We keep getting asked for a two-bolt flange bearing unit for 45 mm shafts, from people who build conveyors, fans and farm machines. Two units carry one shaft, each bolted to a machine wall. The frames are already drilled to the standard size 209 oval pattern: two M16 bolts on 148 mm centres, with the bearing's centre 22 mm off the wall. The shafts are plain 45 h7 bar with no keyway, thread or shoulder, and they may run either way. Frames are welded, so expect walls up to 2 degrees out of square to the shaft. There's room for 200 mm along the bolts, 120 mm across and 60 mm out from the wall. Keep it under 2 kg, as fitters hold it up with one hand.

Count on 3 kN radial at 1,500 r/min for 10,000 hours, with 1.5 kN of thrust either way now and then. A jammed belt can put 15 kN radial on it, in any direction. It lives in dust, chaff and splashed water, from -15 to 90 °C. People will regrease it while it runs, with an ordinary gun that has a DIN 71412 coupler. When the bearing wears out, they should be able to change just that, by hand, for a standard size 209 spare from any dealer. Some will want to cap the shaft end later, so leave a place for a push-in cap.

This is a cheap product in a crowded market, about 30,000 a year. How it's made and who makes it is up to you.

**Design reasoning**

## What the frame and shaft settle

The wall fixes two M16 holes on 148 mm centres and a bearing centre 22 mm out. Of the 60 mm depth, 38 mm is left in front of that centre for the shaft lock.

Three loads matter. The steady 3 kN sets the life: 10,000 h at 1,500 r/min is 900 million turns. The 15 kN jam sets the static strength and the bolted joint. The 1.5 kN thrust has to pass through a plain shaft with nothing to push against, so it sets the lock.

## Letting the bearing follow a crooked wall

A rigid ball bearing would be bent by a wall 2 degrees out. A self-aligning bearing, with its outer raceway ground as a sphere, would tilt inside its own seals. A lip 8.6 mm from the centre would then shift 8.6 × tan 2° = 0.3 mm, which is all the grip I can give a rubber lip.

So the whole sealed bearing tilts. Its outside is a sphere of 85 mm, the standard size 209 insert, and it swivels in a matching seat. Rings and seals stay square to each other, and dealers stock the spare.

The seat is 0.02 mm smaller than the ring, so friction stops the ring turning. At 5 degrees the inner ring's back end is still 0.6 mm clear of the wall.

## Getting a sphere into a one-piece housing

A split housing needs joint faces, screws and dowels. Instead, two slots open at the back, toward the ears, and end at the ball plane. The insert goes in edgewise, its 22 mm ring in slots 26 mm wide, and is swung 90 degrees into the seat. It comes out the same way.

The throat behind the seat is 83.4 mm across, because the inner ring's long end sweeps a radius of 41.6 mm. The seat narrows to 82.3 mm in front. Thrust toward the wall lands on about 170 mm² of seat beside the slots: 1,500 / 170 = 9 MPa.

## Balls and raceways

Between the 45 mm bore and the 85 mm sphere there is 20 mm a side. A 13 mm ball leaves 3.5 mm of steel under each raceway.

Nine balls run on a 65 mm circle. They are fed in with the inner ring pushed 6.6 mm aside, which opens a crescent that takes 192 degrees of ball centres. Nine balls touching need 185 degrees and ten would need 208, so nine is the most.

- Dynamic rating: 1.3 × 59.9 × 9^(2/3) × 13^1.8 = 34 kN.
- Life: (34 / 3)³ = 1,456 million turns, or 16,000 h.
- Static rating: 14 × 9 × 13² = 21.3 kN.

Both rings are 100Cr6 bearing steel. A snap cage of PA6-GF30 keeps the balls apart.

## Holding a plain shaft

An eccentric collar tightens in one direction of rotation, and these shafts reverse. A tapered sleeve with a 2 mm wall would leave 1.5 mm of steel under the inner raceway.

Two M8 x 1 cup-point set screws fit the room, in the long end of the inner ring and 120 degrees apart. At 8 N m each presses with about 8 / (0.2 × 0.008) = 5 kN, and the shaft presses on the far side of the bore with another 5 kN. Friction of 0.15 on 15 kN holds 2.25 kN. One screw would hold 1.5 kN, with no margin.

The screws are only 6 mm long, because people grease the unit while it runs. The ring's wall is 6.75 mm, so a 10 mm screw would stand 3 mm proud of the turning ring, and an 8 mm one 1 mm. Tightened, these end 1 mm below its surface. That leaves a socket 3 mm deep for the 4 mm key. At 8 N m the key presses on half of each flat with 8,000 / (6 × 1.15 × 3 × 0.58) = 670 MPa, and the hardened screw yields at about 1,200 MPa. Four turns of thread carry the 5 kN at about 110 MPa of shear.

## Dirt out, grease through

On each side a steel flinger turns with the inner ring, 0.5 mm clear of the outer ring. Behind it a nitrile lip rubs on a ground land with 0.3 mm of grip. The lip leans outward, so old grease can lift it and leave. It is bonded to a steel washer whose rim is spread into a groove. At 2 bar the seal sees about 2,100 mm² × 0.2 MPa = 420 N. Whether the rim holds isn't shown: the bending of the 0.6 mm washer under that force has to be worked out before release.

New grease goes from the nipple to a 3 mm groove in the seat, then through three 1.5 mm holes in the outer ring. At 2 degrees of tilt the best-placed hole shifts 0.75 mm at most, so it stays open. The holes slant 17 degrees, to come out beside the raceway and not in it.

## The housing

Aluminium would be lighter, but from 20 to 90 °C it outgrows the steel ring by 11 × 10⁻⁶ × 85 × 70 = 0.065 mm. The 0.02 mm grip would be gone. Cast iron grows nearly as steel does.

The plate is 11 mm thick, with 13 mm at the bolt pads, and the boss is 36 mm deep. Carrying the boss's depth out to the ears would add about 0.5 kg and break the 2 kg limit.

A jam across the bolt line tips the unit about its edge with 15 kN × 22 mm = 330 N m. Over 53.5 mm that is 6.2 kN, or 3.1 kN at each bolt. At the boss foot, 20.5 mm from the bolt, that bends a 62 × 11 mm section to about 51 MPa. In front, a recess 88 mm across and 3 mm deep, with a catch groove, waits for the cap.

## How each piece is made at 30,000 a year

The housing is sand-cast with a cored bore and slots, which asks for 1 degree of draft and filleted roots. The back, seat and recess are then turned, and the holes drilled and tapped. Paint stays off the seat and thread.

The rings are turned from annealed bearing tube, hardened, ground and honed. The outer ring hardens right through. The inner ring is induction-hardened at the raceway only, so its screw threads stay soft.

The cage is injection-moulded. Washers and flingers are blanked and pressed from 0.6 mm DC01 strip, and the lip is moulded onto its washer. Balls, set screws and the M6 nipple are bought.

## Order of assembly

1. Lay the inner ring in the outer, push it aside and feed in the balls.
2. Centre the rings, spread the balls and snap on the cage.
3. Grease, lay in both seals and set their rims.
4. Press on the flingers and start the screws, clear of the bore.
5. Pass the insert through the slots, swing it home and screw in the nipple.

## Check against the brief

- **Frame and shaft:** met. 17.5 mm holes on 148 mm centres, bearing centre at 22 mm, 45 mm bore, no preferred direction.
- **Room:** met. 181 × 107 × 52.2 mm, and 53.2 mm deep at 2 degrees of tilt, in a space of 200 × 120 × 60 mm.
- **Mass under 2 kg:** met, at 1.75 kg.
- **10,000 h at 3 kN:** met, as long as the thrust stays occasional. The radial load alone gives 16,000 h. With 1.5 kN of thrust all the time, the equivalent load would be 0.56 × 3 + 1.6 × 1.5 = 4.1 kN and the life about 6,400 h.
- **1.5 kN thrust:** to be tested. Friction gives 2.25 kN, but only if the fitter reaches 8 N m. The short sockets must be tried at that torque too.
- **15 kN jam:** to be tested on the casting. The balls stand 21.3 kN. Two M16 bolts at 200 N m clamp with 125 kN, which holds 19 kN at a friction of 0.15.
- **2 degrees out of square:** met. The ring still covers the seat's groove at 5 degrees.
- **Greasing while running:** the coupler fits and the way stays open; flow, and the seal rims' hold at 2 bar, to be tested. The lips should lift at about 0.7 bar, an estimate. Pumping too fast makes heat.
- **Dust, water, -15 to 90 °C:** to be tested.
- **Standard spare, changed by hand:** to be tested. The seat suits the standard 85 mm sphere, but our own inner ring's corner passes the throat with only 0.07 mm a side. Other makes' spares must be tried for that, and for grease holes that meet the groove. The effort to swing one in is estimated at 10 to 50 N m.
- **Place for a cap:** met. The 88 mm recess is 3 mm deep, and its groove gives a cap 0.5 mm a side to catch in.
- **Cheap:** not costed. The casting, the rings and the assembly need prices at 30,000 a year before tooling is ordered.

Two more weak spots stay open. Only friction stops the outer ring turning, so the grip on the smallest spare must be worked out against the drag of balls and seals. The slots take away the rear half of the seat toward each ear. The stress in the seat and boss there, with the 15 kN jam toward an ear, is still to be calculated; if it's too high, the boss must get thicker.

design.py (build123d, millimetres) builds the pieces and their assembly, and ends with product, the parts list, where each made piece names the folder of its shop programs. Its other words: bodies: what moves as one, the first standing still; joins: how the copies of a body hold; joints: a tree, each at 0 in the pose drawn; holds_by: the pair that keeps a setting, or hand, or load; couples: gears, screws, belts and cables; order: each copy with the way it comes from, and how far; show: about six seconds of the product at work; stands: false if it is held, hung or bolted down; mounted: what a wall, door or bench holds; set: formed after fitting; comes_out: pulls right out; planet: wheels on a carrier; part_of: the larger machine; yearly: how many are made in a year; spec: the ratings, loads, sizes and flows of such a product; turn: leaves its place by turning; aside: pushed off its place meanwhile; fills: oil, gas, sand, potting or vacuum in a vessel, not drawn.

FILE: design.py
"""Two-bolt oval flange bearing unit: a sealed ball insert that swivels in a cast-iron housing."""
import math

from build123d import *


# Housing: back on z = 0, ears on x
BOLT_CENTRES = 148  # ISO 3228 oval flange, size 209
BOLT_HOLE = 17.5
BOSS_R, BOSS_H, BOSS_EDGE = 53.5, 36, 1.5
EAR_R, FLANGE_T, PAD_T = 16.5, 11, 13
PAD_SLOPE, PAD_FOOT, PAD_EDGE = 35, 3, 1
DRAFT, BOSS_FOOT = 1, 2  # draft and root fillet of the sand casting
RECESS_D, RECESS_Z, RECESS_EDGE = 88, 33, 0.4  # takes an optional end cover
COVER_GROOVE_D, COVER_GROOVE_W = 89, 1.5
BALL_PLANE = 22  # from the back
SPHERE_D, SEAT_FIT = 85, 0.02  # ISO 9628 insert; the seat still grips a spare ring that is 0.015 under size
RELIEF_D, RELIEF_Z, THROAT_D = 86, 11, 83.4  # opening at the back
SLOT_D, SLOT_W, SLOT_CORNER = 90, 26, 2  # loading slots, up to the ball plane
GREASE_Z, GREASE_GROOVE_D, GREASE_GROOVE_W = 5, 87, 3  # groove, from the ball plane; the ring covers it at full swivel
NIPPLE_ANGLE, NIPPLE_Z, NIPPLE_SEAT = 40, 26, 51.5  # from the bolt line, the back and the axis
SPOT_D, NIPPLE_TAP_DEEP, NIPPLE_WAY = 14, 7.5, 5  # spot face with room for a socket, thread and grease way

# Insert: origin at the sphere's centre, long end toward +z
BORE, BORE_EDGE = 45, 1
INNER_D, INNER_FRONT, INNER_EDGE = 58.5, 30.2, 0.6
INNER_BACK = 19
LAND_D, LAND_Z, LAND_EDGE = 59.8, 9.6, 0.2  # the lips run on it and pass clear over the screw holes; its shoulders stop the flingers
COLLAR_SEAT_D, COLLAR_LEAD, COLLAR_FIT = 58.6, 0.5, 0.08  # press fit of the flingers, within the yield of their work-hardened collars
OUTER_W, OUTER_EDGE, MOUTH_D, MOUTH_EDGE = 22, 0.4, 78, 0.2
OUTER_BORE, SEAL_GROOVE_D, SEAL_Z, SEAL_W = 73.2, 79.2, 8.3, 1.5
GREASE_HOLES, GREASE_HOLE, GREASE_SLANT = 3, 1.5, 17  # from the seat's groove to beside the raceway; one is open however the insert tilts
BALLS, BALL_D, PITCH_D = 9, 13, 65  # they give 34 kN dynamic and 21.3 kN static
RACE_R, RADIAL_PLAY = 6.75, 0.035  # the ball grade is chosen to give this play, of which the seat's grip takes a third
CAGE_D, CAGE_W, CAGE_BACK, CAGE_WEB, CAGE_TIP = 68, 3.4, 7.6, 2.4, 1.8
POCKET_R, FINGER_T, FINGER_FOOT, CAGE_DRAFT = 6.6, 1.2, 0.8, 1  # the fingers close 0.3 over a ball
WASHER_BORE, WASHER_T, WASHER_BEND, WASHER_PLAY = 64, 0.6, 0.4, 0.1  # the play is in the ring's mouth, before the rim is set
LIP_ROOT_D, LIP_HEEL_D, LIP_DROP, LIP_T = 61.6, 63.6, 1.3, 1
LIP_GRIP, LIP_TIP = 0.3, 0.3  # fitted, the lip's edge runs 0.8 short of the shoulder; 0.7 bar of grease lifts it
NOTCH_D, BOND_BORE, BOND_D = 62, 63, 75  # room behind the lip, and the rubber that is bonded to the washer's face
FLINGER_D, STEP_D, STEP_TOP_D, STEP_H = 77, 71, 67.5, 1.6
FLINGER_T, FLINGER_BEND = 0.6, 0.3  # the collar lies flush with the land, out of the lip's way

SCREW_D, SCREW_PITCH, SCREW_L = 8, 1, 6  # tightened, it ends 1 below the ring's surface
SCREW_ANGLE, SCREW_END = 45, 8  # from the bolt line and from the ring's end
SCREWS_APART = 120  # second screw, and both holes in the bore
KEY_AF, KEY_DEEP, CUP_D = 4, 3, 5
SCREW_CLEAR = 0.25  # the cups stand back from the bore, so that the shaft slides in

NIPPLE_D, NIPPLE_PITCH, NIPPLE_DEEP, NIPPLE_AF, NIPPLE_HEX, NIPPLE_HEAD = 6, 1, 5.5, 7, 3, 6.5

SPHERE_R, PITCH_R, FACE_Z = SPHERE_D / 2, PITCH_D / 2, OUTER_W / 2
SEAT_R = (SPHERE_D - SEAT_FIT) / 2
THROAT_Z = BALL_PLANE - math.sqrt(SEAT_R**2 - (THROAT_D / 2) ** 2)  # where the seat begins
SHOULDER_R = math.sqrt(SEAT_R**2 - (RECESS_Z - RECESS_EDGE - BALL_PLANE) ** 2)  # where it ends
RACE_SHIFT = RACE_R - BALL_D / 2 - RADIAL_PLAY / 4
INNER_RACE, OUTER_RACE = PITCH_R + RACE_SHIFT, PITCH_R - RACE_SHIFT  # radii of the grooves' centres
COLLAR_BORE, COLLAR_L = COLLAR_SEAT_D - COLLAR_FIT, FACE_Z + STEP_H - LAND_Z
INNER_STEPS = [(LAND_D / 2, LAND_Z - LAND_EDGE), (LAND_D / 2 - LAND_EDGE, LAND_Z), (COLLAR_SEAT_D / 2, LAND_Z),  # (r, z), from the land outward
               (COLLAR_SEAT_D / 2, FACE_Z + STEP_H - COLLAR_LEAD), (INNER_D / 2, FACE_Z + STEP_H)]
SCREW_Z = INNER_FRONT - SCREW_END
SCREW_ANGLES = (SCREW_ANGLE, SCREW_ANGLE - SCREWS_APART)
FLANK = math.degrees(math.asin((BOSS_R - EAR_R) / (BOLT_CENTRES / 2)))  # from the bolt line
UP = (Align.CENTER, Align.CENTER, Align.MIN)
DOWN = (Align.CENTER, Align.CENTER, Align.MAX)


def radial(angle, r, z):
    """A plane at radius r and height z that faces away from the axis."""
    out = Vector(1, 0, 0).rotate(Axis.Z, angle)
    return Plane(origin=out * r + Vector(0, 0, z), x_dir=(0, 0, 1), z_dir=out)


def flange_outline():
    """Four flanks, each tangent to the boss and to an ear."""
    boss, ear = Vector(0, BOSS_R).rotate(Axis.Z, -FLANK), Vector(0, EAR_R).rotate(Axis.Z, -FLANK) + (BOLT_CENTRES / 2, 0)
    with BuildSketch() as outline:
        with BuildLine():
            ThreePointArc(boss, (0, BOSS_R), (-boss.X, boss.Y))
            Line(boss, ear)
            Line((-boss.X, boss.Y), (-ear.X, ear.Y))
            mirror(about=Plane.XZ)
            for side in (1, -1):
                ThreePointArc((side * ear.X, ear.Y), (side * (BOLT_CENTRES / 2 + EAR_R), 0), (side * ear.X, -ear.Y))
        make_face()
    return outline.sketch


def housing_body():
    """The outside as cast: plate, bolt pads and boss, trimmed to the rhombic outline."""
    with BuildPart() as body:
        Box(2 * BOLT_CENTRES, 3 * BOSS_R, FLANGE_T, align=UP)
        with BuildSketch(Plane.XY.offset(FLANGE_T)):
            SlotCenterToCenter(BOLT_CENTRES, 2 * (EAR_R + (PAD_T - FLANGE_T) * math.tan(math.radians(PAD_SLOPE))))
        extrude(amount=PAD_T - FLANGE_T, taper=PAD_SLOPE)
        fillet(body.faces().filter_by(Plane.XY).sort_by(Axis.Z)[1].inner_wires()[0].edges(), PAD_FOOT)
        fillet(body.edges().group_by(Axis.Z)[-1], PAD_EDGE)
        Cone(BOSS_R, BOSS_R - BOSS_H * math.tan(math.radians(DRAFT)), BOSS_H, align=UP)
        wall = body.faces().sort_by(Axis.Z)[-2]
        fillet(wall.edges().filter_by_position(Axis.Z, 0, PAD_T + 1), BOSS_FOOT)
        extrude(flange_outline(), amount=BOSS_H + 1, dir=(0, 0, 1), taper=DRAFT, mode=Mode.INTERSECT)
        fillet(body.edges().group_by(Axis.Z)[-1], BOSS_EDGE)
    return body.part


def loading_slots():
    """The insert passes edgewise through these and is then swung into its seat."""
    with BuildPart() as slots:
        with BuildSketch():
            Circle(SLOT_D / 2)
            Rectangle(2 * SLOT_D, SLOT_W, mode=Mode.INTERSECT)
        extrude(amount=BALL_PLANE)
        fillet(slots.edges().filter_by(lambda edge: edge.center().Z > 0), SLOT_CORNER)
    return slots.part


def make_housing():
    body, slots = housing_body(), loading_slots()
    with BuildPart() as housing:
        add(body)
        with BuildSketch(Plane.XZ):  # relief, spherical seat and cover recess
            with BuildLine():
                Polyline((SHOULDER_R, RECESS_Z - RECESS_EDGE), (SHOULDER_R + RECESS_EDGE, RECESS_Z), (RECESS_D / 2, RECESS_Z),
                         (RECESS_D / 2, BOSS_H - RECESS_EDGE), (RECESS_D / 2 + RECESS_EDGE, BOSS_H), (0, BOSS_H), (0, 0),
                         (RELIEF_D / 2, 0), (RELIEF_D / 2, RELIEF_Z), (THROAT_D / 2, THROAT_Z))
                ThreePointArc((THROAT_D / 2, THROAT_Z), (SEAT_R, BALL_PLANE), (SHOULDER_R, RECESS_Z - RECESS_EDGE))
            make_face()
        revolve(axis=Axis.Z, mode=Mode.SUBTRACT)
        with Locations((0, 0, RECESS_Z)):
            Cylinder(COVER_GROOVE_D / 2, COVER_GROOVE_W, align=UP, mode=Mode.SUBTRACT)
        with Locations((0, 0, BALL_PLANE + GREASE_Z)):
            Cylinder(GREASE_GROOVE_D / 2, GREASE_GROOVE_W, mode=Mode.SUBTRACT)
        add(slots, mode=Mode.SUBTRACT)
        with GridLocations(BOLT_CENTRES, 0, 2, 1):
            Hole(BOLT_HOLE / 2)
        with Locations(radial(NIPPLE_ANGLE, NIPPLE_SEAT, NIPPLE_Z)):
            Cylinder(SPOT_D / 2, SPOT_D, align=UP, mode=Mode.SUBTRACT)
            Cylinder(NIPPLE_D / 2, NIPPLE_TAP_DEEP, align=DOWN, mode=Mode.SUBTRACT)
            Cylinder(NIPPLE_WAY / 2, NIPPLE_SEAT / 2, align=DOWN, mode=Mode.SUBTRACT)
    return housing.part


def grease_ways():
    """The mouths of the outer ring's grease holes, facing out."""
    mouth = Location(radial(0, math.sqrt(SPHERE_R**2 - GREASE_Z**2), GREASE_Z)) * Rot(0, -GREASE_SLANT, 0)
    return [place * mouth for place in PolarLocations(0, GREASE_HOLES, 90)]


def make_outer_ring():
    with BuildPart() as ring:
        with BuildSketch(Plane.XZ) as section:
            Circle(SPHERE_R)
            with Locations((OUTER_BORE / 2, 0)):
                Rectangle(SPHERE_R, OUTER_W, align=(Align.MIN, Align.CENTER), mode=Mode.INTERSECT)
            chamfer(section.vertices().group_by(Axis.X)[1], OUTER_EDGE)
            with Locations((OUTER_RACE, 0)):
                Circle(RACE_R, mode=Mode.SUBTRACT)
            with GridLocations(0, 2 * SEAL_Z + SEAL_W, 1, 2):  # seal grooves
                Rectangle(SEAL_GROOVE_D, SEAL_W, mode=Mode.SUBTRACT)
            with GridLocations(0, OUTER_W, 1, 2):  # mouths
                Rectangle(MOUTH_D, 2 * (FACE_Z - SEAL_Z), mode=Mode.SUBTRACT)
            chamfer(section.vertices().filter_by_position(Axis.X, 0, SEAL_GROOVE_D / 2).filter_by(lambda v: abs(v.Y) > FACE_Z - MOUTH_EDGE), MOUTH_EDGE)
        revolve(axis=Axis.Z)
        with Locations(*grease_ways()):
            Cylinder(GREASE_HOLE / 2, SPHERE_D - OUTER_BORE + 2 * GREASE_HOLE, mode=Mode.SUBTRACT)
    return ring.part


def make_inner_ring():
    with BuildPart() as ring:
        with BuildSketch(Plane.XZ) as section:
            with Locations((BORE / 2, -INNER_BACK)):
                Rectangle((INNER_D - BORE) / 2, INNER_BACK + INNER_FRONT, align=Align.MIN)
            chamfer(section.vertices().group_by(Axis.X)[0], BORE_EDGE)
            chamfer(section.vertices().group_by(Axis.X)[-1], INNER_EDGE)
            Polygon(*[(r, -z) for r, z in reversed(INNER_STEPS)], *INNER_STEPS, align=None)
            with Locations((INNER_RACE, 0)):
                Circle(RACE_R, mode=Mode.SUBTRACT)
        revolve(axis=Axis.Z)
        with Locations(*[radial(angle, 0, SCREW_Z) for angle in SCREW_ANGLES]):
            Cylinder(SCREW_D / 2, INNER_D, align=UP, mode=Mode.SUBTRACT)
    return ring.part


def make_ball():
    with BuildPart() as ball:
        Sphere(BALL_D / 2)
    return ball.part


def make_cage():
    """Snap cage: a back ring with a cupped pocket for each ball, open toward +z."""
    with BuildPart() as cup:
        with BuildSketch(Plane.YZ.offset(CAGE_D / 2)):
            with BuildLine():
                crown = CenterArc((0, 0), POCKET_R + FINGER_T, CAGE_DRAFT, 180 - 2 * CAGE_DRAFT)
                foot = PolarLine(crown @ 0, CAGE_BACK, CAGE_DRAFT - 90) @ 1
                Polyline(foot, (-foot.X, foot.Y), crown @ 1)
            make_face()
        extrude(amount=CAGE_W, both=True)
    with BuildPart() as cage:
        with Locations((0, 0, -CAGE_BACK)):
            Cylinder(CAGE_D / 2 + CAGE_W, CAGE_WEB, align=UP)
        with PolarLocations(0, BALLS):
            add(cup.part)
        with BuildSketch(Plane.XZ):
            with Locations((CAGE_D / 2, -CAGE_BACK)):
                Trapezoid(CAGE_W, CAGE_BACK + CAGE_TIP, 90 - CAGE_DRAFT, align=(Align.CENTER, Align.MIN))
        revolve(axis=Axis.Z, mode=Mode.INTERSECT)
        fillet(cage.edges().filter_by(GeomType.LINE).filter_by(Plane.XY).group_by(Axis.Z)[0], FINGER_FOOT)
        with PolarLocations(PITCH_R, BALLS):
            Sphere(POCKET_R, mode=Mode.SUBTRACT)
    return cage.part


def make_seal_washer(outside=SEAL_GROOVE_D):
    """Cupped washer. It goes in through the ring's mouth with a narrower, taller rim, which is then pressed down and spreads into the groove."""
    rim, height = (outside - WASHER_T) / 2, SEAL_W + (SEAL_GROOVE_D - outside) / 2
    with BuildPart() as washer:
        with BuildSketch(Plane.XZ):
            with BuildLine():
                FilletPolyline((WASHER_BORE / 2, WASHER_T / 2), (rim, WASHER_T / 2), (rim, height), radius=WASHER_BEND + WASHER_T / 2)
            trace(line_width=WASHER_T)
        revolve(axis=Axis.Z)
    return washer.part


def make_seal_lip():
    """Rubber bonded to the washer's bore and outer face. The lip starts inside the cage and leans outward; it is drawn unfitted."""
    tip, heel, bond = LAND_D / 2 - LIP_GRIP, LIP_HEEL_D / 2, BOND_D / 2
    with BuildPart() as seal:
        with BuildSketch(Plane.XZ):
            Polygon((tip, 0), (LIP_ROOT_D / 2, -LIP_DROP), (heel, -LIP_DROP), (heel, 0), (WASHER_BORE / 2, 0), (WASHER_BORE / 2, WASHER_T),
                    (bond, WASHER_T), (bond, SEAL_W), (BOND_BORE / 2, SEAL_W), (NOTCH_D / 2, LIP_T - LIP_DROP), (tip + LIP_TIP, LIP_TIP), align=None)
        revolve(axis=Axis.Z)
    return seal.part


def make_flinger():
    """Stepped disc, its outer face flush with the outer ring at z = 0; the collar points to the balls and ends on the land's shoulder."""
    collar, low = (COLLAR_BORE + FLINGER_T) / 2, -FLINGER_T / 2
    with BuildPart() as flinger:
        with BuildSketch(Plane.XZ):
            with BuildLine():
                FilletPolyline((collar, STEP_H - COLLAR_L), (collar, low + STEP_H), (STEP_TOP_D / 2, low + STEP_H), (STEP_D / 2, low), (FLINGER_D / 2, low),
                               radius=FLINGER_BEND + FLINGER_T / 2)
            trace(line_width=FLINGER_T)
        revolve(axis=Axis.Z)
    return flinger.part


def make_set_screw():
    """Cup on z = 0, socket upward."""
    with BuildPart() as screw:
        Cylinder(SCREW_D / 2, SCREW_L, align=UP)
        chamfer(screw.edges().group_by(Axis.Z)[0], (SCREW_D - CUP_D) / 2)
        chamfer(screw.edges().group_by(Axis.Z)[-1], SCREW_PITCH / 2)
        Cone(CUP_D / 2 - 0.2, 0, CUP_D / 4, align=UP, mode=Mode.SUBTRACT)
        with BuildSketch(Plane.XY.offset(SCREW_L)):
            RegularPolygon(KEY_AF / 2, 6, major_radius=False)
        extrude(amount=-KEY_DEEP, mode=Mode.SUBTRACT)
    return screw.part


def make_grease_nipple():
    """The hexagon seats on z = 0."""
    with BuildPart() as nipple:
        Cylinder(NIPPLE_D / 2, NIPPLE_DEEP, align=DOWN)
        chamfer(nipple.edges().group_by(Axis.Z)[0], 0.6)
        with BuildSketch():
            RegularPolygon(NIPPLE_AF / 2, 6, major_radius=False, rotation=30)
        extrude(amount=NIPPLE_HEX)
        with BuildSketch(Plane.XZ.shift_origin((0, 0, NIPPLE_HEX))):
            Polygon((0, 0), (3, 0), (2.45, 1.4), (2.45, 2.8), (NIPPLE_HEAD / 2, 3.8), (NIPPLE_HEAD / 2, 4.9), (1.6, 7.5), (0, 7.5), align=None)
        revolve(axis=Axis.Z)
        with Locations((0, 0, NIPPLE_HEX + 7.5)):
            Cylinder(1, 1, mode=Mode.SUBTRACT)
            with Locations((0, 0, -0.9)):
                Sphere(0.9)  # check ball
        with Locations((0, 0, -NIPPLE_DEEP)):
            Cylinder(1.25, NIPPLE_DEEP + NIPPLE_HEX, align=UP, mode=Mode.SUBTRACT)
    return nipple.part


UNIT = Location(Plane(origin=(0, 0, BOSS_R), x_dir=Vector(0, 1, 0).rotate(Axis.X, FLANK), z_dir=(1, 0, 0)))
INSERT = UNIT * Pos(0, 0, BALL_PLANE)
SIDES = (INSERT, INSERT * Rot(180, 0, 0))
NIPPLE = UNIT * Location(radial(NIPPLE_ANGLE, NIPPLE_SEAT, NIPPLE_Z))
BALL_PLACES = {n: INSERT * place for n, place in enumerate(PolarLocations(PITCH_R, BALLS), 1)}
SCREWS = [INSERT * Location(radial(angle, BORE / 2 + SCREW_CLEAR, SCREW_Z)) for angle in SCREW_ANGLES]

if __name__ == "__main__":
    ball, washer, lip, flinger, screw = make_ball(), make_seal_washer(), make_seal_lip(), make_flinger(), make_set_screw()
    assembly = Compound(children=[
        UNIT * make_housing(),  # Housing-1
        INSERT * make_outer_ring(),  # Outer ring-1
        INSERT * make_inner_ring(),  # Inner ring-1
        *[place * ball for place in BALL_PLACES.values()],  # Ball
        INSERT * make_cage(),  # Cage-1
        *[side * Pos(0, 0, SEAL_Z) * washer for side in SIDES],  # Seal washer
        *[side * Pos(0, 0, SEAL_Z) * lip for side in SIDES],  # Seal lip
        *[side * Pos(0, 0, FACE_Z) * flinger for side in SIDES],  # Flinger
        *[place * screw for place in SCREWS],  # Set screw
        NIPPLE * make_grease_nipple(),  # Grease nipple-1
    ])


def way(place, direction=(0, 0, 1)):
    """A direction of that place, in the product's frame."""
    return list((place * Pos(*direction)).position - place.position)


CENTRE, SHAFT, BOLT_LINE = list(INSERT.position), [1, 0, 0], way(UNIT, (1, 0, 0))
CAGE_RATIO = (1 - BALL_D / PITCH_D) / 2
BALL_RATIO = -CAGE_RATIO * (PITCH_D + BALL_D) / BALL_D
SWING, SWIVEL = 90, 5  # the insert's tilt off the shaft, and in service
SCREW_TIGHT, SCREW_OUT = -180, 7 * 360  # half a turn sets the cup 0.25 into the machine's shaft, which stops it
RING_ASIDE, BALL_LIFT = 6.6, 2.6  # the inner ring is pushed aside to feed the balls in

product = {
    "name": "Two-bolt oval flange bearing unit",
    "yearly": 30000,
    "pieces": {
        "Housing": {"folder": "housing", "material": "cast iron", "finish": "#21396b paint"},
        "Outer ring": {"folder": "outer_ring", "material": "bearing steel 100Cr6", "finish": "bright steel"},
        "Inner ring": {"folder": "inner_ring", "material": "bearing steel 100Cr6", "finish": "bright steel"},
        "Ball": {"bought": f"BALL {BALL_D}"},
        "Cage": {"folder": "cage", "material": "PA6-GF30", "finish": "black plastic"},
        "Seal washer": {"folder": "seal_washer", "material": "steel DC01", "finish": "blackened steel", "set": True},  # phosphated
        "Seal lip": {"folder": "seal_lip", "material": "rubber NBR", "finish": "black rubber"},
        "Flinger": {"folder": "flinger", "material": "steel DC01", "finish": "zinc steel"},
        "Set screw": {"bought": "cup point set screw M8x1 x 6, 45H, socket 4 x 3 deep", "material": "alloy steel", "finish": "blackened steel", "grams": 1.7,
                      "threads": [{"male": True, "d": SCREW_D, "pitch": SCREW_PITCH, "from": [0, 0, 0], "to": [0, 0, SCREW_L]}]},
        "Grease nipple": {"bought": "grease nipple M6, DIN 71412 A, straight", "material": "zinc steel", "finish": "zinc steel", "grams": 3.1,
                          "threads": [{"male": True, "d": NIPPLE_D, "pitch": NIPPLE_PITCH, "from": [0, 0, -NIPPLE_DEEP], "to": [0, 0, 0]}]},
    },
    "bodies": {
        "housing": ["Housing-1", "Grease nipple-1"],
        "outer": ["Outer ring-1", "Seal washer-1", "Seal washer-2", "Seal lip-1", "Seal lip-2"],
        "inner": ["Inner ring-1", "Flinger-1", "Flinger-2"],
        "cage": ["Cage-1"],
        **{f"ball {n}": [f"Ball-{n}"] for n in BALL_PLACES},
        "screw 1": ["Set screw-1"],
        "screw 2": ["Set screw-2"],
    },
    "joins": [
        *[["Cage-1", f"Ball-{n}", "snap"] for n in BALL_PLACES],
        *[[f"Seal lip-{n}", f"Seal washer-{n}", "overmould"] for n in (1, 2)],
        *[[f"Seal washer-{n}", "Outer ring-1", "stake"] for n in (1, 2)],
        *[[f"Flinger-{n}", "Inner ring-1", "press"] for n in (1, 2)],
    ],
    "joints": [
        {"name": "swivel", "type": "ball", "on": "housing", "moves": "outer", "at": CENTRE, "axis": SHAFT, "range": [-SWING, SWING],
         "holds_by": ["Outer ring-1", "Housing-1"]},  # seat friction; in service the shaft holds the angle too
        {"name": "spin", "type": "hinge", "on": "outer", "moves": "inner", "at": CENTRE, "axis": SHAFT},
        {"name": "orbit", "type": "hinge", "on": "outer", "moves": "cage", "at": CENTRE, "axis": SHAFT},
        # The balls lie loose in their pockets and can turn about any axis
        *[{"name": f"roll {n}", "type": "hinge", "on": "cage", "moves": f"ball {n}", "at": list(place.position), "axis": SHAFT} for n, place in BALL_PLACES.items()],
        *[{"name": f"lock {n}", "type": "screw", "on": "inner", "moves": f"screw {n}", "at": list(place.position), "axis": way(place),
           "pitch": SCREW_PITCH, "range": [SCREW_TIGHT, SCREW_OUT], "comes_out": True} for n, place in enumerate(SCREWS, 1)],
    ],
    "couples": [
        {"follows": "orbit", "drive": "spin", "ratio": CAGE_RATIO, "between": ["Ball-1", "Outer ring-1"], "friction": True, "planet": True},
        *[{"follows": f"roll {n}", "drive": "spin", "ratio": BALL_RATIO, "between": [f"Ball-{n}", "Inner ring-1"], "friction": True, "planet": True} for n in BALL_PLACES],
    ],
    "order": [
        {"put": ["Housing-1"]},
        {"group": "insert", "steps": [
            {"put": ["Outer ring-1"]},
            {"put": ["Inner ring-1"], "from": SHAFT, "travel": 40},
            # All balls go into the crescent first, and are spread once the rings are centred
            *[{"put": [f"Ball-{n}"], "turn": {"at": CENTRE, "axis": SHAFT, "angle": (1 - n) * 360 / BALLS}, "path": [way(UNIT, (-BALL_LIFT, 0, 0)), [40, 0, 0]],
               "aside": {"Inner ring-1": way(UNIT, (-RING_ASIDE, 0, 0))}} for n in reversed(BALL_PLACES)],
            {"put": ["Cage-1"], "from": [-1, 0, 0], "travel": 30},
            # The grease goes in before the seals; each lip is moulded onto its washer, not put on; the washer's rim is set before the flinger follows
            *[step for n, side in enumerate(SIDES, 1) for step in (
                {"group": f"seal {n}", "steps": [{"put": [f"Seal washer-{n}"]}, {"put": [f"Seal lip-{n}"], "from": way(side), "travel": 5}]},
                {"put": [f"@seal {n}"], "from": way(side), "travel": 30},
                {"put": [f"Flinger-{n}"], "from": way(side), "travel": 30})],
            *[{"put": [f"Set screw-{n}"], "from": way(place), "travel": 15} for n, place in enumerate(SCREWS, 1)],
        ]},
        {"put": ["@insert"], "turn": {"at": CENTRE, "axis": BOLT_LINE, "angle": SWING}, "from": [-1, 0, 0], "travel": 70},
        {"put": ["Grease nipple-1"], "from": way(NIPPLE), "travel": 15},
    ],
    "show": [
        {"move": {"swivel.tilt": SWIVEL}, "seconds": 0.7},
        {"move": {"swivel.tilt": -SWIVEL}, "seconds": 0.9},
        {"move": {"swivel.tilt": 0}, "seconds": 0.6},
        {"move": {"lock 1": SCREW_TIGHT, "lock 2": SCREW_TIGHT}, "seconds": 0.8},
        {"move": {"spin": 720}, "seconds": 3, "steady": True},
    ],
    "fills": [{"in": "Outer ring-1", "of": "lithium grease", "litres": 0.007}],
    "spec": {
        "grams": 1750,
        "size": [BALL_PLANE + INNER_FRONT, None, None],
        "flows": [{"of": "grease", "bar": 2, "bore": GREASE_HOLE, "in": list((NIPPLE * Pos(0, 0, -1)).position),
                   "out": list((INSERT * Rot(0, 0, 180 / BALLS) * Pos(PITCH_R, 0, BALL_D / 3)).position)}],
        "mates": [["Housing-1", "UCFL 209"], ["Inner ring-1", "shaft 45 h7"], ["Grease nipple-1", "DIN 71412 coupler"]],
        "loads": [{"on": "Inner ring-1", "newtons": 21000, "way": [0, 0, -1], "at": CENTRE},  # static rating
                  {"on": "Inner ring-1", "newtons": 4200, "way": SHAFT, "at": CENTRE}],  # greatest thrust
    },
    "stands": False,
    "mounted": ["Housing-1"],
    "part_of": "conveyor",
}
